**Kick-off: small walking humanoid for university robot groups**

University groups that study vision, speech and learning want a walking, jointed body to try their software on. They can't build one, and large humanoids are too costly and too dangerous for students. We will offer a small electric humanoid robot, five a year.

What it must do:
- Have 22 driven axes. It walks and steers on a level, hard, dry laboratory floor, and copies a person's arm and head movements.
- Lift each foot at least 8 mm in a step, and be able to stop at any point of the step without falling.
- Reach at least 140 mm from shoulder centre to hand tip, with 20 g in each hand. It pushes and lifts; it needn't grip.
- See in stereo, hear and speak.

Limits:
- At most 400 mm tall standing straight, and 1.7 kg with its battery, so that one student can catch it.
- 6 V supply, to suit the groups' chargers and bench supplies; 0.4 h at an average of 18 W.
- Vision and speech run on the customer's computer. Its leads end in a USB Mini-B plug and two four-pole 3.5 mm plugs, one for sound and one for video.
- An off switch and the charging connection must be reachable without opening anything.
- Students do the repairs. Any drive must come out with hand tools and without soldering.

Cost: at most 2,000 euros of parts and material per robot.

Our own small sheet-metal workshop makes it. There is no money for tools that serve only this product, and one technician builds each robot.

## Design

**What the brief means for the legs**

1. **Load case.** Stopping anywhere in a step means standing on one foot, so that sizes the legs. The first mass estimate is 1.34 kg. A sum link by link gives 1.51 kg, and I size on that. One leg is about 0.38 kg.

2. **Axes.** Six go to each leg, four to each arm and two to the neck: 22. Five a leg would save two drives, but without hip yaw the robot can't steer cleanly.

**Drives that fit in a 44 mm leg**

3. **Direct hobby servos.** Each joint sits on its servo's horn. Belts or rods would add parts and fitting time for one technician.

4. **Servo size.** Standard 40 x 20 servos of about 55 g are the cheap choice. Twelve weigh 660 g. Eight of 40 g and four of 30 g weigh 440 g. The extra 220 g would take 1.51 kg to 1.73 kg, over the limit. So hip roll, hip pitch, knee and ankle pitch get 35 x 15 servos (1.5 N m stall), and hip yaw and ankle roll get 30 x 14 ones (0.8 N m). Shoulders take 0.35 N m, and elbows, arm yaw and neck 0.2 N m, which keeps cost down where loads are small.

5. **Torque.** I rate a servo at a third of stall.
   - Hip roll on one foot: (0.75 kg x 34 mm + 0.38 kg x 68 mm) x 9.81 = 0.50 N m, against 0.50 rated. Estimated peak in a step is 0.63 N m, 42 % of stall.
   - Knee, shin leaning 35°: 1.33 kg x 9.81 x 56 mm x sin 35° = 0.42 N m, against 0.50. The estimated peak in a step is 0.63 here too.
   - Hip pitch, with the body 20 mm off the axis: 1.25 kg x 9.81 x 20 mm = 0.25 N m, against 0.50.
   - Ankle pitch, weight 22 mm off the axis: 0.33 N m, against 0.50.
   - Ankle roll, weight 16 mm off: 0.24 N m, against 0.27. The estimated peak is 0.33, as in a stop with the weight 22 mm off.
   - Hip yaw's axis is nearly upright, so weight loads it as thrust and hardly turns it; 0.27 N m rated.
   - Shoulder, arm level: (95 g x 70 mm + 20 g x 156 mm) x 9.81 = 0.10 N m, against 0.12.
   - Elbow: about 0.03 N m, against 0.07. Arm yaw can see about as much with the elbow bent; the neck carries less.

**Joints held on both sides**

6. **Clamp and fork.** At hip yaw, hip pitch, knee and ankle pitch, the servo stands by its ears in a folded channel. The channel's back plate carries a pivot in line with the output, and the next link is a fork over both. A link on the horn alone would put all side load on the servo's bearings. The pivot is a turned stainless sleeve of 3.95 mm in a plastic bush of 4 mm bore. Arms and neck are light enough to run on their servos' own bearings.

7. **Hips.** Roll and yaw cross, and pitch lies 48.4 mm below. The roll servos lie end to end in the torso's rear plate, their ear tips about 2 mm apart. That sets the hips 68 mm apart. A front pivot stands 49.5 mm ahead of the roll horn. It takes 11 N x 28 / 49.5 = 6 N of the body's load; without it the servo would bear an overturning 0.31 N m.

**Feet that allow a stop in mid-step**

8. **Wide soles.** Each foot covers 75 x 100 mm. It reaches 45 mm outward but only 30 mm inward, which leaves 8 mm between the feet. Before a foot lifts, the body sways and the arm on the standing side rises.

9. **Two plates a foot.** Toe and heel plates span the same outline as one full sole. The 44 mm gap saves 44 x 75 x 2 mm of aluminium, about 18 g a foot.

**Sheet without special tools**

10. **Material.** Nearly all structure is 5052-H32 sheet, laser-cut and folded. Moulds are ruled out at five sets a year. A printed nylon cheek as stiff as 1.2 mm aluminium needs about 4 mm, since its modulus is some forty times lower, and would widen each leg by nearly 6 mm.

11. **Three thicknesses.** Frames and clamps are 2 mm, so an M2 thread has one diameter of depth. Limb shells are 1.2 mm; covers, forearms and foot plates are 1 mm. The soles are 2 mm. Inside bend radii equal the thickness, except a few larger ones on chest, head and neck.

**Power and signals**

12. **Battery.** Five nickel cells give 6 V directly. Two lithium cells would need a converter for the servos' whole current: 8 x 2.6 + 4 x 1.4 + 4 x 0.9 + 6 x 0.7 = 34.2 A at stall. The pack gives 30 A, and 40 A for 10 s. It lies over the torso's deck in a printed PA12 tray, which insulates it from the frame.

13. **Controller.** One board in a box on the back drives 22 channels through four fused groups. The box's right side holds the off switch and the computer's three sockets. The charging plug hangs below the box on the left.

14. **Head.** Two cameras share one rigid carrier. Microphone and speaker are glued behind openings in the face.

15. **Leads.** They cross joints in the open, with slack between ties on the leg clamps. Rubber grommets guard them where they pass the frames.

**Making**
- Sheet: laser, fold, then drill and tap the small threads; tumble and leave bare.
- Press in bushes, spacers, standoffs and clinch nuts.
- Hands: sawn 6063 tube. Tray and door: nylon powder printing. Pads: cut rubber. Pivot sleeves: turned 303 stainless. Controller board: four-layer FR4.
- Bought: servos, horns, battery, cameras, connectors, switch and screws.

**Assembly and service**
1. Centre each servo, screw it to its holder and fit its horn. The hip roll servos are screwed to the torso frame only when the legs go in.
2. Build each leg fork by fork: horn screws, then pivot.
3. Fit tray and shoulder frame to the torso frame, then lift in the legs.
4. Add arms, head, back plate and board; tie and plug in the leads.
5. Fit the back cover, slide in the pack, then fit its door and the chest shell.

To change the pack, take off the chest shell (four screws) and the door (two), and pull the plug. A servo comes out by its screws, its plug and some cut ties.

**Check against the brief**
- 22 axes: met, 2 x (6 + 4) + 2.
- Height: met, limit 400 mm. Hip axis at 48.4 + 58 + 56 + 34 + 16 = 212.4 mm, plus 146.6 to the crown screws, is 359 mm; 363 with the head tipped back.
- Mass: 1.34 to 1.51 kg estimated, against 1.7; to be weighed.
- Walking, steering and foot lift: planned lift 10 mm, against 8; to be tested.
- Stopping in mid-step: not met for long stops, which overload leg servos; short ones to be tested. Hip roll and knee need servos of 3 x 0.63 = 1.9 N m stall, ankle roll 1.0. I expect the weight 8 to 15 mm inside the sole.
- Copying movements: shoulders pitch from -45 to 135°, elbows bend 120°, the head turns 70° and nods 30° each way; to be tested.
- Reach: met, 156 mm against 140 (151.5 down, 37.3 out, 6.5 back).
- Payload 20 g a hand: met on torque, 0.10 N m against 0.12.
- Supply and running time: 6 V met (5 x 1.2 V), but chargers and bench supplies need adapter leads, which aren't in the model yet; 9.6 Wh / 18 W = 0.53 h against 0.4, to be tested.
- Stereo, hearing, speech and computer leads: fitted; to be tested.
- Switch and charging plug outside: met, in the box's side and below it.
- Repair with hand tools, no soldering: met by layout, but to be tried at the neck yaw servo. Its screws face down over the battery tray, so the pack must come out first, with the right shoulder pitch servo, which partly covers one of them, and the driver must be a short angled one.
- Five a year without special tools: met, no moulds or dies. One technician's hours are still to be worked out.
- Cost: not costed; all parts must be priced against 2,000 euros before release. Stock sheet, shared parts, small servos in the arms and no converter serve it.

Trade-offs still open:
- Hip roll, knee and ankle roll can exceed their rated torque on one foot, so long one-legged stands are out until stronger servos go in. In a longer stop the controller sets the raised foot down and sways the weight back over both feet, before these servos overheat; how soon is still to be tested.
- There are no brakes; switched off, the robot folds. It needs a stand, not yet drawn.
- It has no gyro or foot sensors, so balance relies on planned poses. If it falls in tests, a gyro must be added.
- A heel kicked far up behind can reach the battery lead's loop; the controller must be programmed to avoid those poses. A leg bent by hand obeys no controller, and a chafed lead can short the pack until its fuse blows. The plug hangs within the left heel's reach too, so each wire of the loop has a tough sleeve against chafing: 0.25 mm of PVDF, shrunk on a 2.5 mm wire, makes 3 mm. How long it withstands a rubbing heel is to be tested; the loop still needs a guard or a path out of reach.
- A hip can roll fully inward only while the other rolls outward, or the feet meet.
- The servo rail bears 35 A, little above full stall. Servos therefore start in turn.

design.py (build123d, millimetres) builds the pieces and their assembly, and ends with product, the parts list, where each made piece names the folder of its shop programs. Its other words: bodies: what moves as one, the first standing still; joins: how the copies of a body hold; joints: a tree, each at 0 in the pose drawn; flexible: thin and springy; cables: drawn only; order: each copy with the way it comes from, and how far; show: about six seconds of the product at work; yearly: how many are made in a year; spec: the ratings, loads, sizes and flows of such a product; drives: what moves each axis; tools: tool points with their payload; balances: it walks, flies, swims or balances. Part 1 of 3:

FILE: design.py
"""A 22-axis humanoid of folded aluminium and hobby servos.

Links are drawn for the robot's left side: x outward, y backward, z up. The right side is their mirror image."""

import math
from collections import defaultdict, namedtuple

from build123d import *


# ---------------------------------------------------------------- sheet and screws
B = 2  # frames, clamps and all that is tapped: one diameter of M2 thread, tightened to 0.15 N m
T = 1.2  # limb shells and light brackets
S = 1.0  # covers, forearms and foot plate
CORNER_R = 1  # on free corners that a hand meets
BEND_B, BEND_T, BEND_S = 2 * B, 2 * T, 2 * S  # outside radius of a bend; inside it is one thickness
RELIEF = 1.5  # a bend stops this far short of the next one
TAPPED, CLEAR = 2.0, 2.4  # holes for M2
HORN_HOLE, FITTED = 2.2, 2.1  # close holes for a horn's M2 screws; fitted ones where only two of them carry the torque
CENTRE_PLAY = 0.2  # round a horn's centre screw
SUNK_D, SUNK_H = 4.5, 1.25  # head of ISO 10642 M2
NUT_D, NUT_H, NUT_HOLE = 6.3, 1.5, 4.2  # self-clinching nut M2
SPACER_D, SPACER_L, SPACER_HOLE = 4, 3, 3  # press-in spacers and standoffs
SHANK_L, SHANK_GRIP = 0.9, 0.08  # their knurled shank, and the nut's


# ---------------------------------------------------------------- servos and horns
class Servo:
    """A hobby servo about its output: the ears' underside is z = 0, the long end lies at -x, the lead leaves at +x."""

    def __init__(self, name, length, width, near, up, down, collar, spline, stall, amps, speed, grams):
        self.name, self.length, self.width, self.near, self.far = name, length, width, near, length - near
        self.up, self.down, self.collar, self.spline = up, down, collar, spline
        self.holes = (near + EAR_PITCH, -self.far - EAR_PITCH)
        self.face = up + collar + HORN_H  # ears to the horn's face
        self.rail = width / 2 + RAIL_W  # axis to the edges of its clamp's ear plate
        self.web = self.rail + BEND_B  # and to the outside of the clamp's web
        self.swing = self.holes[0] + EAR_END  # radius that the near ear sweeps
        self.ear_top = EAR_END - self.holes[1] + 0.5  # an ear plate reaches this far at least
        self.stall, self.amps, self.speed, self.grams = stall, amps, speed, grams


EAR_T, EAR_PITCH, EAR_END, EAR_W, EAR_HOLE = 2.5, 3.5, 2, 10, 2.2  # a servo's ears: from the case to the hole, and on to the tip
WINDOW_PLAY, RAIL_W = 0.25, 2.3  # round a servo's case, and from the case to the edge of a clamp's ear plate
LEAD_UP, LEAD_W, LEAD_D = 2.5, 4, 1.3  # where the flat lead leaves the case, its width and its thickness
NOTCH_W, NOTCH_L = 4.6, 1.5  # lets the lead through a window beside the case
Spline = namedtuple("Spline", "d screw pitch tapped")  # its diameter, and the thread and depth of its centre screw's hole
SMALL_SPLINE, LEG_SPLINE = Spline(5, 2.5, 0.45, 5), Spline(5.9, 3, 0.5, 6.5)  # the two usual 25-tooth servo splines
SPLINE_TEETH, SPLINE_H, SPLINE_IN = 25, 3.5, 4
HORN_H, HORN_T, HUB_WALL = 5, 2.5, 1.5
HORN_D, HORN_PCD = 16, 12
BIG_HORN_D, BIG_HORN_PCD = 23, 19
HORN_EAR, LEG_EAR = 8.5, 9  # radius of a sheet's end on a horn
# Hip roll, hip pitch, knee and ankle pitch carry the body, and take the mini case of 35 x 15 (Savox SV-1261MG, KST X15)
LEG = Servo("Leg servo", 35, 15, 7.5, 9.5, 21, 2, LEG_SPLINE, stall=1.5, amps=2.6, speed=420, grams=40)
SHORT = Servo("Short leg servo", 30, 14, 7, 9, 20, 2.5, SMALL_SPLINE, stall=0.8, amps=1.4, speed=420, grams=30)
MID = Servo("Shoulder servo", 29, 13, 6.5, 8, 19, 2.5, SMALL_SPLINE, stall=0.35, amps=0.9, speed=400, grams=21)
MICRO = Servo("Micro servo", 23, 12, 6, 7, 16, 3, SMALL_SPLINE, stall=0.2, amps=0.7, speed=500, grams=13)

# ---------------------------------------------------------------- rear pivots
BUSH_BORE, BUSH_D, BUSH_L, BUSH_FLANGE, BUSH_FLANGE_T = 4, 5.5, 4, 9.5, 0.75  # housing 5.5 H7
BUSH_GRIP = 0.08  # press fit
SLEEVE_D, SLEEVE_BORE, SLEEVE_L, SLEEVE_CHAMFER = 3.95, 2.1, 5.7, 0.3
FORK_GAP = 1.3  # the bush's flange, and end play for the bends of fork and clamp

# ---------------------------------------------------------------- legs
LEG_W = 44
HALF = LEG_W / 2
HORN_X = HALF - T  # a fork's inner faces
EAR_X = HORN_X - LEG.face
BACK_X = FORK_GAP - HORN_X  # a clamp's back plate
WEB, RAIL = LEG.web, LEG.rail  # of the clamps at hip pitch, knee and ankle pitch
THIGH_L, SHIN_L, ANKLE_L = 58, 56, 34
CUT_OUT = 10.2  # radius of a cheek's hollow round the next link's ear
SHIN_FRONT = WEB + T
THIGH_FRONT = SHIN_FRONT + SPACER_L
THIGH_CREASE, THIGH_FLAP, THIGH_FLAP_ANGLE = 22, 13, 15
THIGH_FOOT, THIGH_LIP, THIGH_LIP_ANGLE = 51, 4.2, 35
THIGH_TIP = (2, -50)  # (y, z) where a cheek's rear edge runs into its hollow, clear of the shin's rear edge when the knee is fully bent
SHIN_TOP, SHIN_FOOT = 2.5, 57
SHIN_MOUTH = 52  # from here the shin's hollow flares, clear of the ankle fork's flanks at both ends of their swing
SHIN_CREASE, SHIN_LIP, SHIN_LIP_ANGLE = 7.5, 4.2, 12
KNEE_SIDE, KNEE_FRONT = [(-3, 31), (8, 38)], [(-11.5, 29), (-2.5, 29)]  # screws (y, z) and (x, z), from the knee
ANKLE_SIDE, ANKLE_FRONT = [(-6, 39), (6, 30)], [(-10.5, 36), (-2.5, 32)]  # and from the ankle
TIE_HOLE, TIE_REACH = 3, 5.2  # for a cable tie in a clamp: the hole, and from its middle to the edge that the tie goes round
ANKLE_TOP, KNEE_TOP, HIP_TAIL = 41, 35, 38  # how far the clamps reach along their servos
KNEE_EDGE = 13  # the knee clamp's ear plate widens to here, so that its tie lies beside the servo's ear
ANKLE_TIE, KNEE_TIE, HIP_TIE = (-3, ANKLE_TOP - TIE_REACH), (KNEE_EDGE - TIE_REACH, KNEE_TOP - 3.5), (7 - TIE_REACH, HIP_TAIL - 3.5)  # (y, z)
FORK_DROP, FORK_D = 16, 14  # ankle fork's base
ROLL_X = 2 * FORK_GAP  # ankle roll axis, outward of the fork's middle
ANKLE_SCREWS = [(x, y) for x in (-8, 8) for y in (-3.5, 3.5)]
ANKLE_W, ANKLE_HORN_Y, ANKLE_BACK, ANKLE_BROW = 22, -19.3, 30, 12  # the bracket round the ankle roll servo

# ---------------------------------------------------------------- feet
PAD_T, SOLE_T, SOLE_R = 0.5, 2, 10
SOLE_IN, SOLE_OUT = -30, 45
TOE, HEEL = (-48, -19), (25, 52)
TRAY_X, TRAY_Y, TRAY_LIP = (-26, 28), (-37, 42), 3.8
TRAY_Z = PAD_T + SOLE_T + SPACER_L + S
ROLL_Z = TRAY_Z + 9.5
TOE_SCREWS = [(x, y) for x in (-17, 17) for y in (-31, -23)]
HEEL_SCREWS = [(x, y) for x in (-16, 16) for y in (28.5, 36.5)]
FOOT_SCREWS = [(-12, 7), (-12, 15), (18, 21)]
POST_SCREWS = [(-7, 36.5), (7, 36.5)]
POST_Y, POST_D, POST_TOP = ANKLE_BACK + FORK_GAP, 9, 30

# ---------------------------------------------------------------- hips, from the roll axis
HIP_X, HIP_Z = 34, 20  # in the torso
YAW_Z = -7.8  # middle of the yoke
YOKE_OUT, YOKE_D = 20.2, 18
HIP_HORN_Y, HIP_FRONT = 28, -21.5
PIVOT_SCREWS = [4, 14]  # along the yaw clamp
PIVOT_TAIL = HIP_HORN_Y + 4.5  # the pivot bracket runs on past the yaw clamp, and takes the tie of the yaw servo's lead
YOKE_NOTCH, YOKE_NOTCH_R = 2.5, 8  # in the yoke's rear edge, where the yaw clamp's ear plate passes
HIP_SCREWS = [(-13, -2), (-13, 13), (-2, 13)]
COVER_X, COVER_FRONT, COVER_FOOT = (-16.5, 2), -10.2, 2
PITCH_Z = YAW_Z - HORN_X - B - SPACER_L - S - WEB

# ---------------------------------------------------------------- torso, from the waist
WAIST_Z = 180
CHEST_HALF, WAIST_HALF, CHEST_Y, CHEST_TOP, CHEST_R = 46, 31.5, -31, 96, 20
CHEST_TAPER, CHEST_FOOT, CHEST_CURL, CHEST_BACK = 39, -3, 2, 14
CHEST_SCREWS = [(x, y) for x in (-33, 33) for y in (-4, 9)]
FRAME_FRONT = HIP_FRONT - FORK_GAP - B
FRAME_BACK = HIP_HORN_Y + LEG.face - EAR_T
FRAME_HALF, FRAME_FOOT, DECK_Z = 40, -8, 45
TOP_Z, SIDE_Y = CHEST_TOP - S, (-10, 37)
DECK_SCREWS = [(x, y) for x in (-33.5, 33.5) for y in (16, 32)]
BACK_SCREWS = [(-20, 34.5), (20, 34.5), (-30, 88.5), (30, 88.5)]
BATTERY_L, BATTERY_D, BATTERY_H = 86, 17, 29  # five 2/3 A cells, which lie side by side over the flat of the deck
BAY_T, BAY_PLAY = 2, 0.5  # the printed battery tray and its door: their wall, and the play round the pack
BATTERY_FRONT, BATTERY_Z = FRAME_FRONT + BEND_B, DECK_Z + BAY_T
BAY_HALF, BAY_TOP = BATTERY_L / 2 + BAY_PLAY + BAY_T, BATTERY_Z + BATTERY_D + BAY_PLAY + BAY_T
BAY_Y = FRAME_FRONT + 0.2, BATTERY_FRONT + BATTERY_H + BAY_T
ROOF_X, HOOK_X, HOOK_PLAY = -18, 37, 0.3  # the tray's roof is open between the first two; the door hooks on beyond the second
BAY_SCREWS, DOOR_SCREWS = [(-21, 15), (21, 15)], [(-32, 36.5), (32, 36.5)]  # (x, y) and (x, z)
FOAM_L, FOAM_W, FOAM_T, FOAM_GAP = 60, 10, 3, 2  # the pad on the door, and the gap that it is squeezed to
FUSE_X, FUSE_D, FUSE_H, PACK_Y = (15, 35), 12, 8, -13.5  # the fuse's holder on top of the battery, and the line of it and of the pack's plug
BOX_HALF, BOX_BACK, BOX_Z = 53, 70, (24, 95)  # the controller's box
PLATE_HALF, PLATE_Z, PLATE_FLANGE = BOX_HALF - S, (30, 93), 67
BOX_SCREWS = {1: [(50, 35), (50, 88)], -1: [(62, 60), (50, 88.5)]}  # (y, z) on the left and on the right
SWITCH_Y, SWITCH_Z = 57, 43  # in the box's right side, where neither floor nor arm can touch it
TOP_GROMMETS, SIDE_GROMMET, DECK_GROMMET = [(17, 23), (-17, 23)], (24, 60.5), (0, 24)  # (x, y), (y, z) and (x, y)
DECK_HOLE, DECK_BORE, DECK_FLANGE = 20, 15, 25  # the deck's grommet lets the green plug through
TIE_W, TIE_T, TIE_NECK, TIE_BUNDLE, TIE_Z = 2.5, 1, 8, 9, (5, 70)  # cable ties, each round a tongue and its bundle
POWER_WIRE_D, POWER_SLEEVE_T = 2.5, 0.25  # the battery's wires, 2.5 mm2 in thin ETFE, and the tough PVDF sleeve that is shrunk on each
POWER_D, LOOP_TIE, LOOP_WAY = POWER_WIRE_D + 2 * POWER_SLEEVE_T, Vector(55, 48, -28), Vector(2, 0, 1).normalized()  # over the sleeve, and the tie on their loop
POWER_R, POWER_TURN = 11.5, 60  # under the lower tie they bend back and outward, behind the swing of the hip clamps' tails
TIES = {"Upper cable tie": (TIE_NECK + 0.6, B + TIE_BUNDLE), "Lower cable tie": (TIE_NECK + 0.6, POWER_D + 0.2 + B + TIE_BUNDLE),  # their insides
        "Leg cable tie": (TIE_REACH - 0.2, B + 4.3 * LEAD_D), "Loop cable tie": (2 * POWER_D + 0.3, POWER_D + 0.1), "Yaw cable tie": (LEAD_W + 0.2, B + LEAD_D + 0.3)}
YAW_TIE = Vector(LEAD_D / 2 + 0.1 - SHORT.web, PIVOT_TAIL - LEAD_W / 2 + 0.1, 0)  # where the yaw servo's lead lies in it, from the roll axis
WINDOW = (28, 44, 77)  # in the back plate: half width, foot, top
PLUG_W, PLUG_D, PLUG_Y, PLUG_Z, POLE_Y = 8, 13, 53.5, (6, 22), 2.5  # the battery's plug
PLUG_X = PLATE_HALF - B - PLUG_W / 2
INLET_TOP, INLET_EAR, INLET_SCREWS = 31, 3, [(56.5, 36), (56.5, 43)]  # the inlet that it goes into, and its screws (y, z)
BOARD_W, BOARD_H, BOARD_T, BOARD_R, BOARD_Z = 94, 54, 1.6, 2, 59  # its x runs to the robot's right
BOARD_Y = FRAME_BACK + B + SPACER_L
BOARD_SCREWS = [(-35, -23.5), (35, -23.5), (-43.5, 23.5), (30, 23.5), (43.5, -7)]  # the last two hold it by the sockets
PIN_PITCH, PIN_HOLE, PIN_W, PIN_L = 2.5, 0.95, 0.64, 3.2  # JST EH headers
HEADER_W, HEADER_H, HEADER_WALL, HEADER_FLOOR, HEADER_OFFSET, MATED_H = 3.8, 6, 0.6, 1.6, 0.3, 8.1  # JST EH
CHANNEL_PITCH, CHANNEL_ROWS = 5, {-1: (12, -14), 1: (10, 20.5)}  # count and y of the legs' headers, and of those for arms and neck
HEAD_HEADER, SWITCH_HEADER = (29, 8), (21.7, 9.2)  # 8 and 2 poles
USB_W, USB_L, USB_H, USB_MOUTH, USB_AT = 7.7, 9.25, 3.95, 5.9, (42.3, 2.3)  # USB Mini-B socket; it is placed by its pegs, 5.9 behind its mouth
USB_PEGS, USB_PEG_HOLE = [(0, -2.2), (0, 2.2)], 0.9
JACK_TAG_HOLE, JACK_PEG_HOLE, JACK_TURN = 1.6, 1.2, 90  # sockets for 3.5 mm jacks of four poles (IEC 60603-11), mouths to the right
JACKS = {"Sound": (BOARD_W / 2, 12.3), "Video": (BOARD_W / 2, 21)}
PORT_Y, PORT_Z = 56.5, (55.5, 84.5)  # the window in the box's right side, which takes the bodies of all three plugs
BATTERY_PADS, WIRE_HOLE = [(-41, 10), (-41, 2.8)], 3  # plus first; holes for wire of 2.5 mm2

# ---------------------------------------------------------------- arms
SHOULDER_X, SHOULDER_Z = 74, 79
SHOULDER_IN = FRAME_HALF + MID.face - SHOULDER_X  # the bracket's face on the pitch horn
SHOULDER_HORN_Y, SHOULDER_HALF = -24, 12
CRADLE_Y = SHOULDER_HORN_Y + MID.face
ARM_X, ARM_Y, SHELF_Z = 21, 6.5, -23.5  # the arm's yaw axis, and its servo's ears
CRADLE_OUT, CRADLE_TOP, GUARD_Y, GUARD_TOP = 32.2, -11, (4, 15), -4
ARM_TOP, ARM_FOOT, ARM_IN, ARM_OUT, ARM_FRONT, ARM_BACK = 28, -19, -19, 11, -11.5, 8  # from the elbow
ELBOW_Z = SHELF_Z - MICRO.face - ARM_TOP
ELBOW_X = ARM_OUT - T - EAR_T + MICRO.face
HAND_W, HAND_D, HAND_WALL, HAND_R, HAND_Z = 12, 15, 1.2, 1.5, (-85, -40)
HAND_PLAY, CUFF_Z = 0.3, (-56, -36, -25)
HAND_SCREWS = [(3, -44), (-2, -51)]

# ---------------------------------------------------------------- neck and head, from the pitch axis
NECK_Z = TOP_Z - B - EAR_T + MICRO.face
NECK_L, NECK_X, NECK_W, NECK_R = 22, -22, 14, 4
HEAD_HALF, FACE_Y, CROWN_Z, HEAD_R, CROWN_BACK, TEMPLE_BACK = 25, -24.5, 37.5, 3, 6, -9
CREASE_Z, JAW_L, JAW_ANGLE, JAW_W = 13, 29, 7, (38, 30)
EYE_X, EYE_Z, EYE_W, EYE_H = 12.3, 22.8, 10.5, 5.5
NOSE, NOSE_D, NOSE_SINK, MOUTH, MOUTH_W, MOUTH_H = 6.3, 3.5, 5, 16.8, 9, 4  # down the jaw
SPEAKER, SPEAKER_D, SPEAKER_H, MIC_GAP = 17.8, 14, 3, 0.15  # the microphone's cloth lies in its glue gap
HEAD_EAR_X = NECK_X + T + MICRO.face
HEAD_DECK, HEAD_LEFT, CARRIER_Y = 12.3, 16.5, -17  # deck and carrier
CAMERA_W, CAMERA_D, LENS_D, LENS_L, CAMERA_SCREW = 16, 8, 11, 6.5, 6
CARRIER_SCREWS, CROWN_SCREWS = [(4.5, -2), (4.5, 7)], [(-12, -9), (12, -9)]
LINK_X, LINK_Y, LINK_Z, LINK_DEPTH = 6, (-14, -4, 3), (1, 12), 4  # the head's socket and plug
LINK_SCREWS = [(-2, -2.5), (7, -2.5)]  # below the plug's way out

# ---------------------------------------------------------------- grommet, microphone, stop switch and jack socket
RUBBER_GROMMET_HOLE = 16  # hole in the panel
RUBBER_GROMMET_T = 2  # panel thickness
RUBBER_GROMMET_BORE = 12  # bore, for the cable
RUBBER_GROMMET_OD = 21  # flange diameter
RUBBER_GROMMET_F = 2  # flange thickness, each side
RUBBER_GROMMET_H = 6  # height over all
RUBBER_GROMMET_SKIN = 0  # skin that closes the bore at the outer face, 0 if open
ELECTRET_MIC_D = 6  # diameter of the can
ELECTRET_MIC_H = 2.7  # height of the can, without terminals and cloth (0.2)
ELECTRET_MIC_FELT = 4.4  # diameter of the dust cloth
ELECTRET_MIC_PORT = 0.8  # sound hole under the cloth
ELECTRET_MIC_PITCH = 2.2  # between the terminals
ELECTRET_MIC_PAD = 1.3  # solder pad
ELECTRET_MIC_PAD_T = 0.2  # how far the solder stands out behind
ELECTRET_MIC_PIN_D = 0.4  # pin diameter (a capsule without pins: within the solder)
ELECTRET_MIC_PIN_L = 0.2  # how far the pins stand out behind (without pins: the solder's height)
ROCKER_SWITCH_L = 21  # rim length, in front of the panel
ROCKER_SWITCH_W = 15  # rim width
ROCKER_SWITCH_RIM = 2  # rim thickness
ROCKER_SWITCH_CUT_L = 19.2  # cut-out length
ROCKER_SWITCH_CUT_W = 13  # cut-out width
ROCKER_SWITCH_PANEL_MIN = 1.6  # thinnest panel
ROCKER_SWITCH_PANEL_MAX = 2.5  # thickest panel
ROCKER_SWITCH_DEPTH = 12.5  # body depth behind the panel's front, without the tabs
ROCKER_SWITCH_TILT = 10  # tilt of the rocker to either side
ROCKER_SWITCH_TAB_W = 4.8  # width of the push-on tabs
ROCKER_SWITCH_TAB_L = 7.5  # length of the tabs
ROCKER_SWITCH_TABS = [[0, 0], [7, 0]]  # tabs' places, x and y
JACK_BOARD_SOCKET_WIDE = 6.1  # body width
JACK_BOARD_SOCKET_LEN = 12.1  # body length
JACK_BOARD_SOCKET_HIGH = 5  # body height
JACK_BOARD_SOCKET_AXIS = 2.5  # the plug's axis above the board
JACK_BOARD_SOCKET_NOSE = 5  # nose diameter
JACK_BOARD_SOCKET_NOSE_L = 2  # nose length
JACK_BOARD_SOCKET_BORE = 3.6  # bore for the plug
JACK_BOARD_SOCKET_REACH = 14.5  # depth that the plug enters, from the nose's end
JACK_BOARD_SOCKET_TAGS = [[2.3, 3.2], [2.3, 6.2], [2.3, 10.2], [-2.3, 11.3]]  # terminals, as [x, y]
JACK_BOARD_SOCKET_TAG = [0.3, 1.2, 2.5]  # terminal: size along x, along y, length below the board
JACK_BOARD_SOCKET_PEGS = [[0, 1.6], [0, 8.6]]  # locating pegs, as [x, y]
JACK_BOARD_SOCKET_PEG = 1.1  # peg diameter

# ---------------------------------------------------------------- pose: left, right
HIP_ROLL, HIP_YAW, SHIN_LEAN = (4.5, 8.5), (21, 27), (10, 18)
SHOULDER_PITCH, SHOULDER_ROLL, ARM_YAW, ELBOW = (16, -8), (8, 11), (-10, 10), (19, 25)
NECK_YAW, NECK_PITCH = 1, 5

X, Y, Z, O = Vector(1, 0, 0), Vector(0, 1, 0), Vector(0, 0, 1), Vector(0, 0, 0)
UP = (Align.CENTER, Align.CENTER, Align.MIN)
DOWN = (Align.CENTER, Align.CENTER, Align.MAX)
CUT = Mode.SUBTRACT


# ================================================================ sketch tools
def sin(angle):
    return math.sin(math.radians(angle))


def cos(angle):
    return math.cos(math.radians(angle))


def side(x):
    """Sketches in (y, z); extrudes toward +x."""
    return Plane.YZ.offset(x)


def front(y):
    """Sketches in (x, z); extrudes toward -y."""
    return Plane.XZ.offset(-y)


def level(z):
    """Sketches in (x, y); extrudes upward."""
    return Plane.XY.offset(z)


class Outline(BaseSketchObject):
    """A polygon of corners (u, v), or (u, v, radius) where they are rounded."""

    def __init__(self, corners, mode=Mode.ADD):
        points, edges, ends = [Vector(c[0], c[1]) for c in corners], [], []
        for k, (p, corner) in enumerate(zip(points, corners)):
            radius = corner[2] if len(corner) > 2 else 0
            a, b = (points[k - 1] - p).normalized(), (points[(k + 1) % len(points)] - p).normalized()
            half = a.get_angle(b) / 2
            back = radius * cos(half) / sin(half)
            ends.append((p + a * back, p + b * back))
            if radius:
                edges.append(Edge.make_three_point_arc(p + a * back, p + (a + b).normalized() * (radius / sin(half) - radius), p + b * back))
        edges += [Edge.make_line(ends[k - 1][1], end[0]) for k, end in enumerate(ends) if (end[0] - ends[k - 1][1]).length > 1e-6]
        face = Face(Wire(edges))
        super().__init__(face if face.normal_at().Z > 0 else -face, mode=mode)


class Section(Outline):
    """The section of bent sheet: path is one of its faces, and the metal lies to the left of it."""

    def __init__(self, path, t=T, radii=None):
        points = [Vector(*p) for p in path]
        ways = [(b - a).normalized() for a, b in zip(points, points[1:])]
        near, far = [], []
        for p, a, b, r in zip(points, [ways[0], *ways], [*ways, ways[-1]], [0, *(radii or [t] * (len(path) - 2)), 0]):
            q = p + Z.cross(a + b) * (t / (1 + a.dot(b)))
            outer = a.cross(b).Z > 0
            near.append((p.X, p.Y, r and r + t * outer))
            far.append((q.X, q.Y, r and r + t * (not outer)))
        super().__init__(near + far[::-1])


def Patch(u0, u1, v0, v1, r=0, mode=Mode.ADD):
    Outline([(u0, v0, r), (u1, v0, r), (u1, v1, r), (u0, v1, r)], mode)


def Holes(points, d, mode=CUT):
    with Locations(*points):
        Circle(d / 2, mode=mode)


def horn_circle(pcd):
    return [(pcd / 2 * cos(a), pcd / 2 * sin(a)) for a in range(45, 360, 90)]


def HornHoles(at=(0, 0), pcd=HORN_PCD, spline=SMALL_SPLINE):
    Holes([at], spline.screw + CENTRE_PLAY)
    Holes([(at[0] + u, at[1] + v) for u, v in horn_circle(pcd)], HORN_HOLE)


def ServoSeat(servo, at, turn, d=TAPPED):
    """Window, notch for the lead and ear holes; turn is the way of the servo's short end."""
    with Locations(Location(at, turn)):
        with Locations((servo.near - servo.length / 2, 0)):
            RectangleRounded(servo.length + 2 * WINDOW_PLAY, servo.width + 2 * WINDOW_PLAY, 0.6, mode=CUT)
        with Locations((servo.near, 0)):
            RectangleRounded(2 * NOTCH_L, NOTCH_W, 0.5, mode=CUT)
        Holes([(x, 0) for x in servo.holes], d)


def pierce(plane, depth, points, d):
    with BuildSketch(plane) as holes:
        Holes(points, d, Mode.ADD)
    extrude(holes.sketch, amount=depth, mode=CUT)


def round_corners(part, t):
    """Rounds the square corners of a sheet's outline."""
    beside = defaultdict(list)
    for face in part.faces():
        for edge in face.edges():
            beside[edge].append(face)
    corners = []
    for edge, (a, b) in ((e, f) for e, f in beside.items() if len(f) == 2):
        if abs(edge.length - t) < 0.01 and all(f.geom_type == GeomType.PLANE and f.area > 2.1 * CORNER_R * t for f in (a, b)):
            if a.normal_at().dot(b.normal_at()) < 0.3 and (b.center() - edge.center()).dot(a.normal_at()) < -0.1:
                corners.append(edge)
    fillet(corners, CORNER_R)


def tongue(root, z, head=TIE_NECK / 2 + 2.5, root_r=0):
    """A tongue that hangs from root, with a neck for a cable tie at z."""
    neck, play = TIE_NECK / 2, TIE_W / 2 + 0.5
    return [(head, z - play - 3, 1), (head, z - play, 1), (neck, z - play), (neck, z + play), (head, z + play, 1), (head, root, root_r)]


def mirrored(piece):
    with BuildPart() as other:
        add(piece)
        mirror(about=Plane.YZ, mode=Mode.REPLACE)
    return other.part


# ================================================================ legs
def clamp(servo, near, far, back, hand=1, shoulder=None):
    """The channel that holds a leg servo: ear plate, web, and a back plate for the pivot. The servo's long end is +z.
    The web runs on past the far ear, so that the ear's bridge doesn't hang on the window's thin rails."""
    rail, web, top = servo.rail, servo.web, max(far, servo.ear_top)
    with BuildPart() as channel:
        with BuildSketch(level(near)):
            Section([(BACK_X, -rail * hand), (BACK_X, -web * hand), (EAR_X, -web * hand), (EAR_X, -rail * hand)][::hand], B)
        extrude(amount=far - near)
        with BuildSketch(side(EAR_X - B)):
            Circle(servo.swing)
            Patch(-rail, rail, -servo.swing, 0, mode=Mode.INTERSECT)
            Outline([(y * hand, *z) for y, *z in [(-rail, near), (-rail, top), *(shoulder or [(4, top, 2), (rail, servo.far + 2, 2)]), (rail, near)]])
            ServoSeat(servo, (0, 0), -90)
        extrude(amount=B)
        with BuildSketch(side(BACK_X)):
            Outline([(y * hand, *z) for y, *z in [(-rail, near), (-rail, far), *back, (7, -7, 6), (-7, -7, min(4, near + 6)), (-7, near)]])
            Holes([(0, 0)], TAPPED)
        extrude(amount=B)
    return channel.part


def make_left_knee_clamp():
    with BuildPart() as knee:
        add(clamp(LEG, -1, KNEE_TOP, [(-4, KNEE_TOP), (12, 45, 3), (12, 30, 5)], shoulder=[(KNEE_EDGE, KNEE_TOP, 1.5), (KNEE_EDGE, LEG.far, 2), (RAIL, LEG.far - 5, 2)]))
        pierce(side(EAR_X - B), B, [KNEE_TIE], TIE_HOLE)
        pierce(side(BACK_X), B, KNEE_SIDE, TAPPED)
        pierce(front(B - WEB), B, [(x + FORK_GAP, z) for x, z in KNEE_FRONT], TAPPED)
    return knee.part


def make_left_ankle_clamp():
    with BuildPart() as ankle:
        add(clamp(LEG, -1, ANKLE_TOP, [(-RAIL, 43, 1.5), (-3, 43, 3), (10, 32, 3)]))
        pierce(side(EAR_X - B), B, [ANKLE_TIE], TIE_HOLE)
        pierce(side(BACK_X), B, ANKLE_SIDE, TAPPED)
        pierce(front(B - WEB), B, [(x + FORK_GAP, z) for x, z in ANKLE_FRONT], TAPPED)
    return ankle.part


def make_left_hip_clamp():
    with BuildPart() as hip:
        add(clamp(LEG, -5.5, LEG.ear_top, [(-7.5, HIP_TAIL, 2), (7, HIP_TAIL, 1.5), (7, HIP_TAIL - 7.5, 2), (0, 17, 4), (7, 5, 5)]))
        pierce(side(BACK_X), B, [HIP_TIE], TIE_HOLE)
        pierce(front(B - WEB), B, HIP_SCREWS, CLEAR)
    return hip.part


def make_left_yaw_clamp():
    """Its end tab sits on the hip roll horn. It carries the whole body, so the ear plate's bend runs past both ears."""
    rail, web = SHORT.rail, SHORT.web
    far, spine, nose = HIP_HORN_Y - BEND_B - RELIEF, EAR_X - BEND_B - 0.8, -SHORT.swing - 2
    tab = BACK_X + BEND_B, spine - B
    with BuildPart() as yaw:
        add(clamp(SHORT, -1, far, [(-5, far, 3), (7, 5, 5)], hand=-1))
        with BuildSketch(level(nose)):
            Section([(EAR_X, rail), (EAR_X, web), (spine, web)], B)
        extrude(amount=SHORT.ear_top - nose)
        with BuildSketch(side(EAR_X - B)):
            Outline([(-rail, 0), (-rail, nose, 6), (rail, nose), (rail, 0)])
            ServoSeat(SHORT, (0, 0), -90)
        extrude(amount=B)
        with BuildSketch(front(web)):
            Outline([(spine, -1), (tab[0], -1), (spine - 4, nose, 2), (spine, nose)])
        extrude(amount=B)
        with BuildSketch(side(tab[0])):
            Section([(web, far - 1), (web, HIP_HORN_Y), (rail, HIP_HORN_Y)], B)
        extrude(amount=tab[1] - tab[0])
        with BuildSketch(level(HIP_HORN_Y - B)):
            Patch(*tab, 0, rail)
            Holes([(YAW_Z, 0)], 2 * HORN_EAR, Mode.ADD)
            HornHoles((YAW_Z, 0), spline=LEG.spline)
        extrude(amount=B)
        with BuildSketch(front(web)):  # a round end to the slot between tab and spine
            Holes([((tab[1] + spine) / 2, far)], B, Mode.ADD)
        extrude(amount=B, mode=CUT)
        pierce(front(web), B, [(YAW_Z, z) for z in PIVOT_SCREWS], CLEAR)
    return yaw.part


def make_hip_pivot_bracket():
    """Carries the hip roll axis forward to the torso frame."""
    half, inner = 7, -SHORT.web - B
    with BuildPart() as bracket:
        with BuildSketch(level(-half)):
            Section([(inner, PIVOT_TAIL), (inner, HIP_FRONT), (0, HIP_FRONT)], B)
        extrude(amount=2 * half)
        with BuildSketch(front(HIP_FRONT + B)):
            Circle(half)
        extrude(amount=B)
        pierce(front(HIP_FRONT + B), B, [(0, 0)], TAPPED)
        pierce(side(inner), B, [(y, 0) for y in PIVOT_SCREWS], TAPPED)
        pierce(side(inner), B, [(HIP_HORN_Y, 0)], TIE_HOLE)
        round_corners(bracket, B)
    return bracket.part


def make_left_hip_yoke():
    half, edge, outer = YOKE_D / 2, YOKE_OUT - BEND_B, HORN_X + B
    with BuildPart() as yoke:
        with BuildSketch(front(half)):
            Section([(edge, -outer), (YOKE_OUT, -outer), (YOKE_OUT, outer), (edge, outer)], B)
        extrude(amount=YOKE_D)
        with BuildSketch(level(HORN_X)):
            Outline([(edge, -half), (edge, half), (-half, half, half), (-half, -half, half)])
            Holes([(0, 0)], BUSH_D)
        extrude(amount=B)
        with BuildSketch(level(-outer)):
            Outline([(edge, -half), (edge, half), (9, half, 3), (2, 16.5, 3), (COVER_X[0], 16.5, 3), (COVER_X[0], -half, 3)])
            HornHoles()
            Holes(HIP_SCREWS, TAPPED)
        extrude(amount=B)
        pierce(side(YOKE_OUT - B), B, [(half + YOKE_NOTCH_R - YOKE_NOTCH, B / 2 - EAR_X)], 2 * YOKE_NOTCH_R)
    return yoke.part


def make_left_hip_cover():
    with BuildPart() as cover:
        with BuildSketch(side(COVER_X[0])):
            Section([(16.5, WEB + S), (COVER_FRONT, WEB + S), (COVER_FRONT, COVER_FOOT)], S)
        extrude(amount=COVER_X[1] - COVER_X[0])
        pierce(level(WEB), S, HIP_SCREWS, SPACER_HOLE)
        round_corners(cover, S)
    return cover.part


def cheeks(outline, hollow, screws, ear=0, t=T):
    """Both cheeks of a leg link: the outer one goes on a horn, the inner one takes the bush and the clamp's screws."""
    for x in (HORN_X, -HORN_X - t):
        with BuildSketch(side(x)) as cheek:
            Outline(outline)
            if ear:
                Circle(ear)
            if hollow:
                Holes([(0, -hollow)], 2 * CUT_OUT)
            if x > 0:
                HornHoles(spline=LEG.spline)
            else:
                Holes([(0, 0)], BUSH_D)
                if screws:
                    Holes([(y, z - hollow) for y, z in screws], CLEAR)
        extrude(cheek.sketch, amount=t)


def make_left_thigh_shell():
    edge, top, foot = BEND_T - THIGH_FRONT, -THIGH_CREASE - RELIEF, RELIEF - THIGH_FOOT
    with BuildPart() as thigh:
        with BuildSketch(level(foot)):
            Section([(-HALF, edge), (-HALF, -THIGH_FRONT), (HALF, -THIGH_FRONT), (HALF, edge)])
        extrude(amount=top - foot)
        with BuildSketch(side(BEND_T - HALF)):  # the front, with its flap above and its lip below
            Section([(THIGH_FLAP * sin(THIGH_FLAP_ANGLE) - THIGH_FRONT, THIGH_FLAP * cos(THIGH_FLAP_ANGLE) - THIGH_CREASE), (-THIGH_FRONT, -THIGH_CREASE), (-THIGH_FRONT, -THIGH_FOOT),
                     (THIGH_LIP * sin(THIGH_LIP_ANGLE) - THIGH_FRONT, -THIGH_LIP * cos(THIGH_LIP_ANGLE) - THIGH_FOOT)])
        extrude(amount=LEG_W - 2 * BEND_T)
        cheeks([(edge, foot), (edge, top), (-13, -1, 30), (-6, 12, 10), (17, 12, 10), (19, -14, 30), THIGH_TIP, (-4, -53), (-12, -51.5, 1)], THIGH_L, KNEE_SIDE)
        pierce(front(T - THIGH_FRONT), T, [(x, z - THIGH_L) for x, z in KNEE_FRONT], SPACER_HOLE)
        round_corners(thigh, T)
    return thigh.part


def make_left_shin_shell():
    edge, top = BEND_T - SHIN_FRONT, -SHIN_CREASE - RELIEF
    with BuildPart() as shin:
        with BuildSketch(level(-SHIN_FOOT)):
            Section([(-HALF, edge), (-HALF, -SHIN_FRONT), (HALF, -SHIN_FRONT), (HALF, edge)])
        extrude(amount=SHIN_FOOT + top)
        with BuildSketch(side(BEND_T - HALF)):  # the lip under the knee
            Section([(SHIN_LIP * sin(SHIN_LIP_ANGLE) - SHIN_FRONT, SHIN_LIP * cos(SHIN_LIP_ANGLE) - SHIN_CREASE), (-SHIN_FRONT, -SHIN_CREASE), (-SHIN_FRONT, top - 1)])
        extrude(amount=LEG_W - 2 * BEND_T)
        cheeks([(edge, -SHIN_FOOT), (edge, top), (edge + 0.5, -SHIN_TOP, 1), (5, -SHIN_TOP), (16, -27, 40), (19, -50, 20), (17, -60.5, 2.5), (9, -SHIN_MOUTH), (-9, -SHIN_MOUTH)], SHIN_L, ANKLE_SIDE, LEG_EAR)
        pierce(front(T - SHIN_FRONT), T, [(x, z - SHIN_L) for x, z in ANKLE_FRONT], CLEAR)
    return shin.part


def make_ankle_fork():
    half, edge, outer = FORK_D / 2, BEND_B - FORK_DROP, HORN_X + B
    with BuildPart() as fork:
        with BuildSketch(front(half)):
            Section([(-outer, edge), (-outer, -FORK_DROP), (outer, -FORK_DROP), (outer, edge)], B)
        extrude(amount=FORK_D)
        cheeks([(-half, edge), (half, edge), (LEG_EAR - 0.2, -1), (0.2 - LEG_EAR, -1)], 0, [], LEG_EAR, B)
        pierce(level(-FORK_DROP), B, [(x + ROLL_X, y) for x, y in ANKLE_SCREWS], CLEAR)
    return fork.part


def make_ankle_bracket():
    """Straddles the ankle roll servo, about whose axis it is drawn. Its brow slopes so that the ankle can roll 30 degrees."""
    half, top, face, foot = ANKLE_W / 2, ANKLE_L - FORK_DROP, ANKLE_HORN_Y - B, 5
    with BuildPart() as bracket:
        with BuildSketch(side(-half)):
            Section([(ANKLE_BACK, foot), (ANKLE_BACK, top), (face + 9, top), (face, ANKLE_BROW), (face, foot)], B)
        extrude(amount=ANKLE_W)
        with BuildSketch(front(ANKLE_HORN_Y)):
            Outline(both([(half, -HORN_EAR + 0.5, 2.5), (half, foot)]))
            Holes([(0, 0)], SHORT.spline.screw + CENTRE_PLAY)
            Holes(horn_circle(HORN_PCD)[2:], FITTED)
        extrude(amount=B)
        with BuildSketch(front(ANKLE_BACK)):
            Outline(both([(4.5, -7, 4), (half, 3, 3), (half, foot)]))
            Holes([(0, 0)], TAPPED)
        extrude(amount=B)
        pierce(level(top - B), B, ANKLE_SCREWS, TAPPED)
    return bracket.part


# ================================================================ feet, drawn on the floor under the ankle
def make_left_foot_plate():
    (x0, x1), (y0, y1), foot, inset = TRAY_X, TRAY_Y, TRAY_Z - TRAY_LIP, BEND_S + S
    with BuildPart() as plate:
        with BuildSketch(front(y1 - inset)):
            Section([(x1, foot), (x1, TRAY_Z), (x0, TRAY_Z), (x0, foot)], S)
        extrude(amount=y1 - y0 - 2 * inset)
        with BuildSketch(side(x0 + inset)):
            Section([(y1, foot), (y1, TRAY_Z), (y0, TRAY_Z), (y0, foot)], S)
        extrude(amount=x1 - x0 - 2 * inset)
        pierce(level(TRAY_Z - S), S, TOE_SCREWS + HEEL_SCREWS, SPACER_HOLE)
        pierce(level(TRAY_Z - S), S, FOOT_SCREWS + POST_SCREWS, NUT_HOLE)
        with BuildSketch(level(TRAY_Z)):  # the ankle bracket's corners dip in here
            with Locations((0, ANKLE_HORN_Y - B / 2)):
                SlotOverall(ANKLE_W + 6, B + 1.6)
        extrude(amount=-S, mode=CUT)
    return plate.part


def make_left_foot_bracket():
    """Two upright tabs for the ears of the ankle roll servo."""
    face, top = ANKLE_HORN_Y + SHORT.face, TRAY_Z + BEND_B
    tabs = ((-16, -SHORT.near - WINDOW_PLAY), (SHORT.far + WINDOW_PLAY, 29))
    with BuildPart() as bracket:
        for x0, x1 in tabs:
            with BuildSketch(side(x0)):
                Section([(face, top), (face, TRAY_Z), (face + BEND_B + RELIEF + 1, TRAY_Z)], B)
            extrude(amount=x1 - x0)
            with BuildSketch(front(face + B)):
                Outline([(x0, top), (x1, top), (x1, ROLL_Z + 4, 2), (x0, ROLL_Z + 4, 2)])
            extrude(amount=B)
        with BuildSketch(level(TRAY_Z)):
            Outline([(tabs[0][0], face + BEND_B + RELIEF), (tabs[1][1], face + BEND_B + RELIEF), (tabs[1][1], 9, 3), (22, 25, 3), (tabs[0][0], 19, 3)])
            Holes(FOOT_SCREWS, CLEAR)
        extrude(amount=B)
        pierce(front(face + B), B, [(-x, ROLL_Z) for x in SHORT.holes], TAPPED)
    return bracket.part


def make_heel_bracket():
    """An upright channel that takes the ankle roll pivot's bush."""
    foot, tab = TRAY_Z + BEND_T + RELIEF / 2, 12
    with BuildPart() as bracket:
        with BuildSketch(level(foot)):
            Section([(-HALF, POST_Y + POST_D), (-HALF, POST_Y), (HALF, POST_Y), (HALF, POST_Y + POST_D)])
        extrude(amount=POST_TOP - foot)
        with BuildSketch(side(-tab)):
            Section([(POST_Y, foot + 1), (POST_Y, TRAY_Z), (POST_Y + POST_D + 1, TRAY_Z)])
        extrude(amount=2 * tab)
        pierce(front(POST_Y + T), T, [(0, ROLL_Z)], BUSH_D)
        pierce(level(TRAY_Z), T, POST_SCREWS, CLEAR)
        round_corners(bracket, T)
    return bracket.part


def sole(ends, radii, screws, z, t, d):
    with BuildPart() as plate:
        with BuildSketch(level(z)):
            Outline([(SOLE_IN, ends[0], radii[0]), (SOLE_OUT, ends[0], radii[0]), (SOLE_OUT, ends[1], radii[1]), (SOLE_IN, ends[1], radii[1])])
            Holes(screws, d)
        extrude(amount=t)
    return plate.part


def make_toe_plate():
    return sole(TOE, (SOLE_R, 4), TOE_SCREWS, PAD_T, SOLE_T, TAPPED)


def make_heel_plate():
    return sole(HEEL, (2, SOLE_R), HEEL_SCREWS, PAD_T, SOLE_T, TAPPED)


def make_toe_pad():
    return sole(TOE, (SOLE_R, 4), TOE_SCREWS, 0, PAD_T, 3)


def make_heel_pad():
    return sole(HEEL, (2, SOLE_R), HEEL_SCREWS, 0, PAD_T, 3)


def make_pivot_sleeve():
    """Clamped on its plate by the pivot screw; the fork's bush runs on it."""
    with BuildPart() as sleeve:
        Cylinder(SLEEVE_D / 2, SLEEVE_L, align=UP)
        chamfer(sleeve.edges().filter_by(GeomType.CIRCLE), SLEEVE_CHAMFER)
        Hole(SLEEVE_BORE / 2)
    return sleeve.part


# ================================================================ torso, drawn from the waist
def both(half):
    """An outline that is symmetric about u = 0, from its right half."""
    return half + [(-u, *rest) for u, *rest in half[::-1]]


def make_chest_shell():
    shoulder, lip = CHEST_TOP - CHEST_R, CHEST_FOOT + CHEST_CURL + S
    with BuildPart() as chest:
        with BuildSketch(side(-CHEST_HALF)):
            Section([(CHEST_BACK, CHEST_TOP), (CHEST_Y, CHEST_TOP), (CHEST_Y, shoulder)], S, [CHEST_R - S])
        extrude(amount=2 * CHEST_HALF)
        with BuildSketch(front(CHEST_Y + S)):
            Outline(both([(WAIST_HALF, lip), (CHEST_HALF, CHEST_TAPER, 30), (CHEST_HALF, shoulder)]))
        extrude(amount=S)
        with BuildSketch(side(-WAIST_HALF)):
            Section([(CHEST_Y, lip), (CHEST_Y, CHEST_FOOT), (FRAME_FRONT - 0.3, CHEST_FOOT)], S, [CHEST_CURL])
        extrude(amount=2 * WAIST_HALF)
        with BuildSketch(level(TOP_Z)):  # it slides on past the neck servo
            Patch(-23, 23, -7.5, CHEST_BACK + 5, 2)
            Holes(CHEST_SCREWS, CLEAR, Mode.ADD)
        extrude(amount=S, mode=CUT)
        round_corners(chest, S)
    return chest.part


def make_torso_frame():
    """Front plate with the hip roll bushes, deck, and a rear plate into which the hip roll servos rise."""
    edge, top = DECK_Z - BEND_B, HIP_Z + LEG.width / 2 + WINDOW_PLAY
    outer, inner, foot = HIP_X + LEG.near + WINDOW_PLAY, HIP_X - LEG.far - WINDOW_PLAY, HIP_Z - 4
    with BuildPart() as frame:
        with BuildSketch(side(-FRAME_HALF)):
            Section([(FRAME_BACK, edge), (FRAME_BACK, DECK_Z), (FRAME_FRONT, DECK_Z), (FRAME_FRONT, edge)], B)
        extrude(amount=2 * FRAME_HALF)
        with BuildSketch(front(FRAME_FRONT + B)):
            Outline(both([(33, FRAME_FOOT, 10), (45, HIP_Z, 10), (FRAME_HALF, 30, 5), (FRAME_HALF, edge)]))
            Outline(both([(29, FRAME_FOOT + 5.5, 5), (35, 11, 2), (24, 13, 3), (24, 35, 3)]), CUT)
            Holes([(-HIP_X, HIP_Z), (HIP_X, HIP_Z)], BUSH_D)
            Holes(DOOR_SCREWS, TAPPED)
        extrude(amount=B)
        with BuildSketch(front(FRAME_BACK)):
            Outline(both([*tongue(top, TIE_Z[0], inner, 0.6), (outer, top, 0.6), (outer, foot, 2), (48.5, foot, 2), (48.5, 32, 3), (FRAME_HALF, 39, 2), (FRAME_HALF, edge)]))
            Holes([(s * (HIP_X + x), HIP_Z) for s in (1, -1) for x in LEG.holes] + BACK_SCREWS[:2], TAPPED)
        extrude(amount=B)
        with BuildSketch(level(DECK_Z - B)):
            Holes([DECK_GROMMET], DECK_HOLE, Mode.ADD)
            for s in (1, -1):
                Patch(s * 6, s * 30, -14, 8, 4)
            Holes(DECK_SCREWS, CLEAR, Mode.ADD)
            Holes(BAY_SCREWS, TAPPED, Mode.ADD)
        extrude(amount=B, mode=CUT)
    return frame.part

def make_shoulder_frame():
    """An arch on the deck that reaches forward over the battery tray: shoulder pitch servos in its sides, neck servo under its top."""
    with BuildPart() as frame:
        with BuildSketch(front(SIDE_Y[1])):
            Section([(FRAME_HALF - 10, DECK_Z), (FRAME_HALF, DECK_Z), (FRAME_HALF, TOP_Z), (-FRAME_HALF, TOP_Z), (-FRAME_HALF, DECK_Z), (10 - FRAME_HALF, DECK_Z)], B)
        extrude(amount=SIDE_Y[1] - SIDE_Y[0])
        for x in (FRAME_HALF - B, -FRAME_HALF):
            with BuildSketch(side(x)):
                Patch(-MID.holes[0] - 2.5, 0, SHOULDER_Z - 5, SHOULDER_Z + 5, 2)
            extrude(amount=B)
        with BuildSketch(side(-FRAME_HALF)):
            Patch(-MID.near - WINDOW_PLAY, MID.far + WINDOW_PLAY, SHOULDER_Z - MID.width / 2 - WINDOW_PLAY, SHOULDER_Z + MID.width / 2 + WINDOW_PLAY, 0.6)
            Patch(-MID.near - NOTCH_L, 0, SHOULDER_Z - NOTCH_W / 2, SHOULDER_Z + NOTCH_W / 2, 0.5)
            Holes([(-y, SHOULDER_Z) for y in MID.holes], TAPPED, Mode.ADD)
            Patch(SIDE_Y[0] - 5, BAY_Y[1] + 0.8, DECK_Z - 5, BAY_TOP + 0.8, 1.5)
        extrude(amount=2 * FRAME_HALF, mode=CUT)
        pierce(side(FRAME_HALF - B), B, [SIDE_GROMMET], RUBBER_GROMMET_HOLE)
        for x, z in BACK_SCREWS[2:]:
            with BuildSketch(side(x - 5)):
                Section([(FRAME_BACK, z - 4), (FRAME_BACK, TOP_Z), (SIDE_Y[1] - 1, TOP_Z)], B)
            extrude(amount=10)
        pierce(front(FRAME_BACK), B, BACK_SCREWS[2:], TAPPED)
        pierce(level(DECK_Z), B, DECK_SCREWS, TAPPED)
        with BuildSketch(level(TOP_Z - B)):
            Patch(-MICRO.far - WINDOW_PLAY, MICRO.near + WINDOW_PLAY, -MICRO.width / 2 - WINDOW_PLAY, MICRO.width / 2 + WINDOW_PLAY, 0.6)
            Holes([(x, 0) for x in MICRO.holes] + CHEST_SCREWS, TAPPED, Mode.ADD)
            Holes(TOP_GROMMETS, RUBBER_GROMMET_HOLE, Mode.ADD)
        extrude(amount=B, mode=CUT)
        round_corners(frame, B)
    return frame.part


def pack_inlet():
    """Takes the supply inlet and its plug from their place at the back to the battery tray's roof, mouth to the left."""
    return Plane(origin=(ROOF_X, PACK_Y, BAY_TOP + PLUG_W / 2), x_dir=-Z, z_dir=-X).location * Pos(-PLUG_X, -PLUG_Y, -PLUG_Z[1])


def roof_screws():
    return [tuple((pack_inlet() * Pos(PLUG_X, y, z)).position)[:2] for y, z in INLET_SCREWS]


def make_battery_tray():
    """A nylon sleeve that keeps the pack off all metal. The pack slides in from the front, with its fuse and leads in the roof's opening."""
    inside, ceiling = BAY_HALF - BAY_T, BAY_TOP - BAY_T
    with BuildPart() as tray:
        with BuildSketch(front(BAY_Y[1])):
            Patch(-BAY_HALF, BAY_HALF, DECK_Z, BAY_TOP, 1)
        extrude(amount=BAY_Y[1] - BAY_Y[0])
        with BuildSketch(front(BAY_Y[1] - BAY_T)):
            Patch(-inside, inside, BATTERY_Z, ceiling, 4)
            Patch(ROOF_X, HOOK_X, ceiling - 1, BAY_TOP + 1)
        extrude(amount=BAY_Y[1] - BAY_Y[0], mode=CUT)
        mouth = tray.faces().sort_by(Axis.Y)[0].edges()
        chamfer([e for e in mouth if abs(e.center().X) < inside + 0.1 and DECK_Z + 1 < e.center().Z < ceiling + 0.1], 0.6)
        with BuildSketch(level(BAY_TOP)):  # ribs for the door's hooks
            for s in (1, -1):
                Patch(s * HOOK_X, s * (BAY_HALF - 1), BAY_Y[0], BAY_Y[0] + BAY_T)
        extrude(amount=BAY_T)
        with BuildSketch(level(DECK_Z)):  # ears for the screws into the deck
            for x, y in BAY_SCREWS:
                Outline([(x - 6, BAY_Y[1]), (x + 6, BAY_Y[1]), (x + 4, y + 4, 3), (x - 4, y + 4, 3)])
            Holes(BAY_SCREWS, CLEAR)
        extrude(amount=BAY_T)
        with Locations(Plane(origin=(0, 0, ceiling), x_dir=X, z_dir=-Z)), Locations(*[(x, -y) for x, y in roof_screws()]):
            CounterSinkHole(CLEAR / 2, SUNK_D / 2 + 0.05, BAY_T + 0.5, 90)
        pierce(level(DECK_Z), BAY_T + 4, roof_screws(), 5)  # for the inlet's screws and their key
    return tray.part


def make_battery_door():
    """The pack's front stop: it hooks over the tray's ribs, is screwed to the torso frame, and presses the pack home through a foam pad."""
    (x, z), face, bridge, lip = DOOR_SCREWS[1], FRAME_FRONT - BAY_T, BAY_TOP + BAY_T + HOOK_PLAY, BAY_Y[0] + BAY_T + HOOK_PLAY
    with BuildPart() as door:
        with BuildSketch(front(FRAME_FRONT)):
            Outline(both([(x - 6, DECK_Z, 3), (x - 6, z - 4, 3), (x + 5, z - 4, 3), (BAY_HALF, DECK_Z, 3), (BAY_HALF, bridge), (HOOK_X, bridge), (HOOK_X, BAY_TOP, 1)]))
            Holes(DOOR_SCREWS, CLEAR)
        extrude(amount=BAY_T)
        for start in (HOOK_X, -BAY_HALF):
            with BuildSketch(side(start)):
                Outline([(face, bridge), (lip, bridge), (lip, BAY_TOP + 0.8), (lip + 0.5, BAY_TOP + HOOK_PLAY), (lip + BAY_T, BAY_TOP + HOOK_PLAY), (lip + BAY_T, bridge + BAY_T, 1), (face, bridge + BAY_T, 1)])
            extrude(amount=BAY_HALF - HOOK_X)
        with BuildSketch(front(BATTERY_FRONT - FOAM_GAP)):  # the pad's seat, which also stiffens the door
            with Locations((0, BATTERY_Z + BATTERY_D / 2)):
                RectangleRounded(BATTERY_L - 6, FOAM_W + 1, 2)
        extrude(amount=BATTERY_FRONT - FOAM_GAP - FRAME_FRONT)
    return door.part


def make_back_plate():
    """Carries the board; its left flange takes the battery's inlet, its right one the switch and the window for the computer's plugs."""
    with BuildPart() as plate:
        with BuildSketch(level(PLATE_Z[0])):
            Section([(-PLATE_HALF, PLATE_FLANGE), (-PLATE_HALF, FRAME_BACK), (PLATE_HALF, FRAME_BACK), (PLATE_HALF, PLATE_FLANGE)], B)
        extrude(amount=PLATE_Z[1] - PLATE_Z[0])
        with BuildSketch(front(FRAME_BACK + B)):  # the leads of arms and neck pass over the board
            Patch(-24, 24, WINDOW[2] + 5, PLATE_Z[1] + 5, 3)
            Outline(both([*tongue(WINDOW[2], TIE_Z[1]), (WINDOW[0], WINDOW[2], 4), (WINDOW[0], WINDOW[1], 4)]))
            Holes(BACK_SCREWS, CLEAR, Mode.ADD)
            Holes([(-x, BOARD_Z + z) for x, z in BOARD_SCREWS], SPACER_HOLE, Mode.ADD)
        extrude(amount=B, mode=CUT)
        with BuildSketch(side(-PLATE_HALF)):
            with Locations((SWITCH_Y, SWITCH_Z)):
                Rectangle(ROCKER_SWITCH_CUT_W, ROCKER_SWITCH_CUT_L)
            Holes(BOX_SCREWS[-1], TAPPED, Mode.ADD)
        extrude(amount=B, mode=CUT)
        with BuildSketch(side(-PLATE_HALF)):  # the window runs on through the bend
            Patch(FRAME_BACK - 5, PORT_Y, *PORT_Z, 1)
        extrude(amount=BEND_B + RELIEF, mode=CUT)
        pierce(side(PLATE_HALF - B), B, BOX_SCREWS[1], TAPPED)
        with Locations(side(PLATE_HALF)), Locations(*INLET_SCREWS):
            CounterSinkHole(CLEAR / 2, SUNK_D / 2 + 0.05, B + 0.5, 90)
        round_corners(plate, B)
    return plate.part


def make_back_cover():
    """Carries nothing, so it comes right off."""
    edge, rim = BOX_Z[1] - BEND_S - RELIEF, ROCKER_SWITCH_L / 2 + 0.5
    with BuildPart() as cover:
        with BuildSketch(level(BOX_Z[0])):
            Section([(BOX_HALF, FRAME_BACK), (BOX_HALF, BOX_BACK), (-BOX_HALF, BOX_BACK), (-BOX_HALF, FRAME_BACK)], S)
        extrude(amount=edge - BOX_Z[0])
        with BuildSketch(side(BEND_S + RELIEF - BOX_HALF)):
            Section([(BOX_BACK, edge - 1), (BOX_BACK, BOX_Z[1]), (FRAME_BACK + 0.5, BOX_Z[1])], S)
        extrude(amount=2 * (BOX_HALF - BEND_S - RELIEF))
        with BuildSketch(front(BOX_BACK)):  # vents
            with Locations((0, BOARD_Z)), GridLocations(26, 6, 3, 5):
                SlotOverall(20, 2.5)
        extrude(amount=S, mode=CUT)
        with BuildSketch(side(-BOX_HALF)):  # it slides on past the switch, and is open over the computer's sockets
            Patch(FRAME_BACK - 5, SWITCH_Y + ROCKER_SWITCH_W / 2 + 0.5, SWITCH_Z - rim, SWITCH_Z + rim, 1)
            Patch(FRAME_BACK - 5, PORT_Y, SWITCH_Z, PORT_Z[1], 1)
            Holes(BOX_SCREWS[-1], CLEAR, Mode.ADD)
        extrude(amount=S, mode=CUT)
        pierce(side(PLATE_HALF), S, BOX_SCREWS[1], CLEAR)
        round_corners(cover, S)
    return cover.part


def header_pins(poles):
    return [((k - (poles - 1) / 2) * PIN_PITCH, 0) for k in range(poles)]


def channel_x(channel, row):
    return (channel - (CHANNEL_ROWS[row][0] - 1) / 2) * CHANNEL_PITCH


def headers():
    """Name, poles and place on the board. The first pole of each servo's header is ground, and lies toward the board's edge."""
    servos = [("Servo", 3, Location((channel_x(k, row), y), -90 * row)) for row, (count, y) in CHANNEL_ROWS.items() for k in range(count)]
    return servos + [("Head", 8, Location(HEAD_HEADER, -90)), ("Switch", 2, Location(SWITCH_HEADER))]


def make_controller_board():
    with BuildPart() as board:
        with BuildSketch():
            RectangleRounded(BOARD_W, BOARD_H, BOARD_R)
            Holes(BOARD_SCREWS, EAR_HOLE)
            Holes([(place * Pos(*pin)).position for _, poles, place in headers() for pin in header_pins(poles)], PIN_HOLE)
            Holes(BATTERY_PADS, WIRE_HOLE)
            with Locations(USB_AT):
                Holes(USB_PEGS, USB_PEG_HOLE)
            with Locations(*[Location(at, JACK_TURN) for at in JACKS.values()]):
                Holes(map(tuple, JACK_BOARD_SOCKET_TAGS), JACK_TAG_HOLE)
                Holes(map(tuple, JACK_BOARD_SOCKET_PEGS), JACK_PEG_HOLE)
        extrude(amount=BOARD_T)
    return board.part


# ================================================================ arms
def make_shoulder_bracket():
    """Joins the pitch horn to the roll horn; drawn where their axes cross."""
    face = SHOULDER_HORN_Y - T
    with BuildPart() as bracket:
        with BuildSketch(level(-SHOULDER_HALF)):
            Section([(SHOULDER_IN, face + BEND_T), (SHOULDER_IN, face), (SHOULDER_IN + BEND_T, face)])
        extrude(amount=2 * SHOULDER_HALF)
        for plane, root, r in ((side(SHOULDER_IN), face + BEND_T, 8), (front(SHOULDER_HORN_Y), SHOULDER_IN + BEND_T, 5)):
            with BuildSketch(plane):
                Outline([(root, -SHOULDER_HALF), (SHOULDER_HALF, -SHOULDER_HALF, r), (SHOULDER_HALF, SHOULDER_HALF, r), (root, SHOULDER_HALF)])
                HornHoles(pcd=BIG_HORN_PCD)
            extrude(amount=T)
    return bracket.part


def make_left_shoulder_cradle():
    """Holds the shoulder roll servo, and beside it the arm yaw servo on a shelf."""
    rail, shelf, edge, low = 9.3, (ARM_X - 8.8, ARM_X + 8.3), CRADLE_OUT - BEND_B, SHELF_Z + BEND_B
    ends = MID.holes[0] + 2.5, MID.holes[1] - 2.5
    with BuildPart() as cradle:
        with BuildSketch(front(CRADLE_Y + B)):
            Outline([(-rail, ends[0], 7), (-rail, ends[1], 4), (rail, ends[1], 4), (rail, low + 1.5, 1), (shelf[0], low + 1.5, 1), (shelf[0], low), (edge, low), (edge, CRADLE_TOP), (rail, CRADLE_TOP, 2), (rail, ends[0], 7)])
            ServoSeat(MID, (0, 0), 90)
        extrude(amount=B)
        with BuildSketch(side(shelf[0])):
            Section([(CRADLE_Y, low), (CRADLE_Y, SHELF_Z), (CRADLE_Y + BEND_B, SHELF_Z)], B)
        extrude(amount=edge - shelf[0])
        with BuildSketch(level(SHELF_Z)):
            back = ARM_Y - MICRO.holes[1] + 2.5
            Outline([(shelf[0], CRADLE_Y + BEND_B), (edge, CRADLE_Y + BEND_B), (shelf[1], CRADLE_Y + BEND_B + 2), (shelf[1], back, 4), (shelf[0], back, 4)])
            ServoSeat(MICRO, (ARM_X, ARM_Y), -90)
        extrude(amount=B)
        with BuildSketch(level(low + RELIEF)):
            Section([(edge, CRADLE_Y), (CRADLE_OUT, CRADLE_Y), (CRADLE_OUT, GUARD_Y[0])], B)
        extrude(amount=CRADLE_TOP - low - RELIEF)
        with BuildSketch(side(CRADLE_OUT - B)):  # guards the arm yaw servo
            Outline([(-3, low + RELIEF), (GUARD_Y[1], low + RELIEF, 2), (GUARD_Y[1], GUARD_TOP, 2), (GUARD_Y[0], GUARD_TOP, 2), (-3, CRADLE_TOP)])
        extrude(amount=B)
    return cradle.part
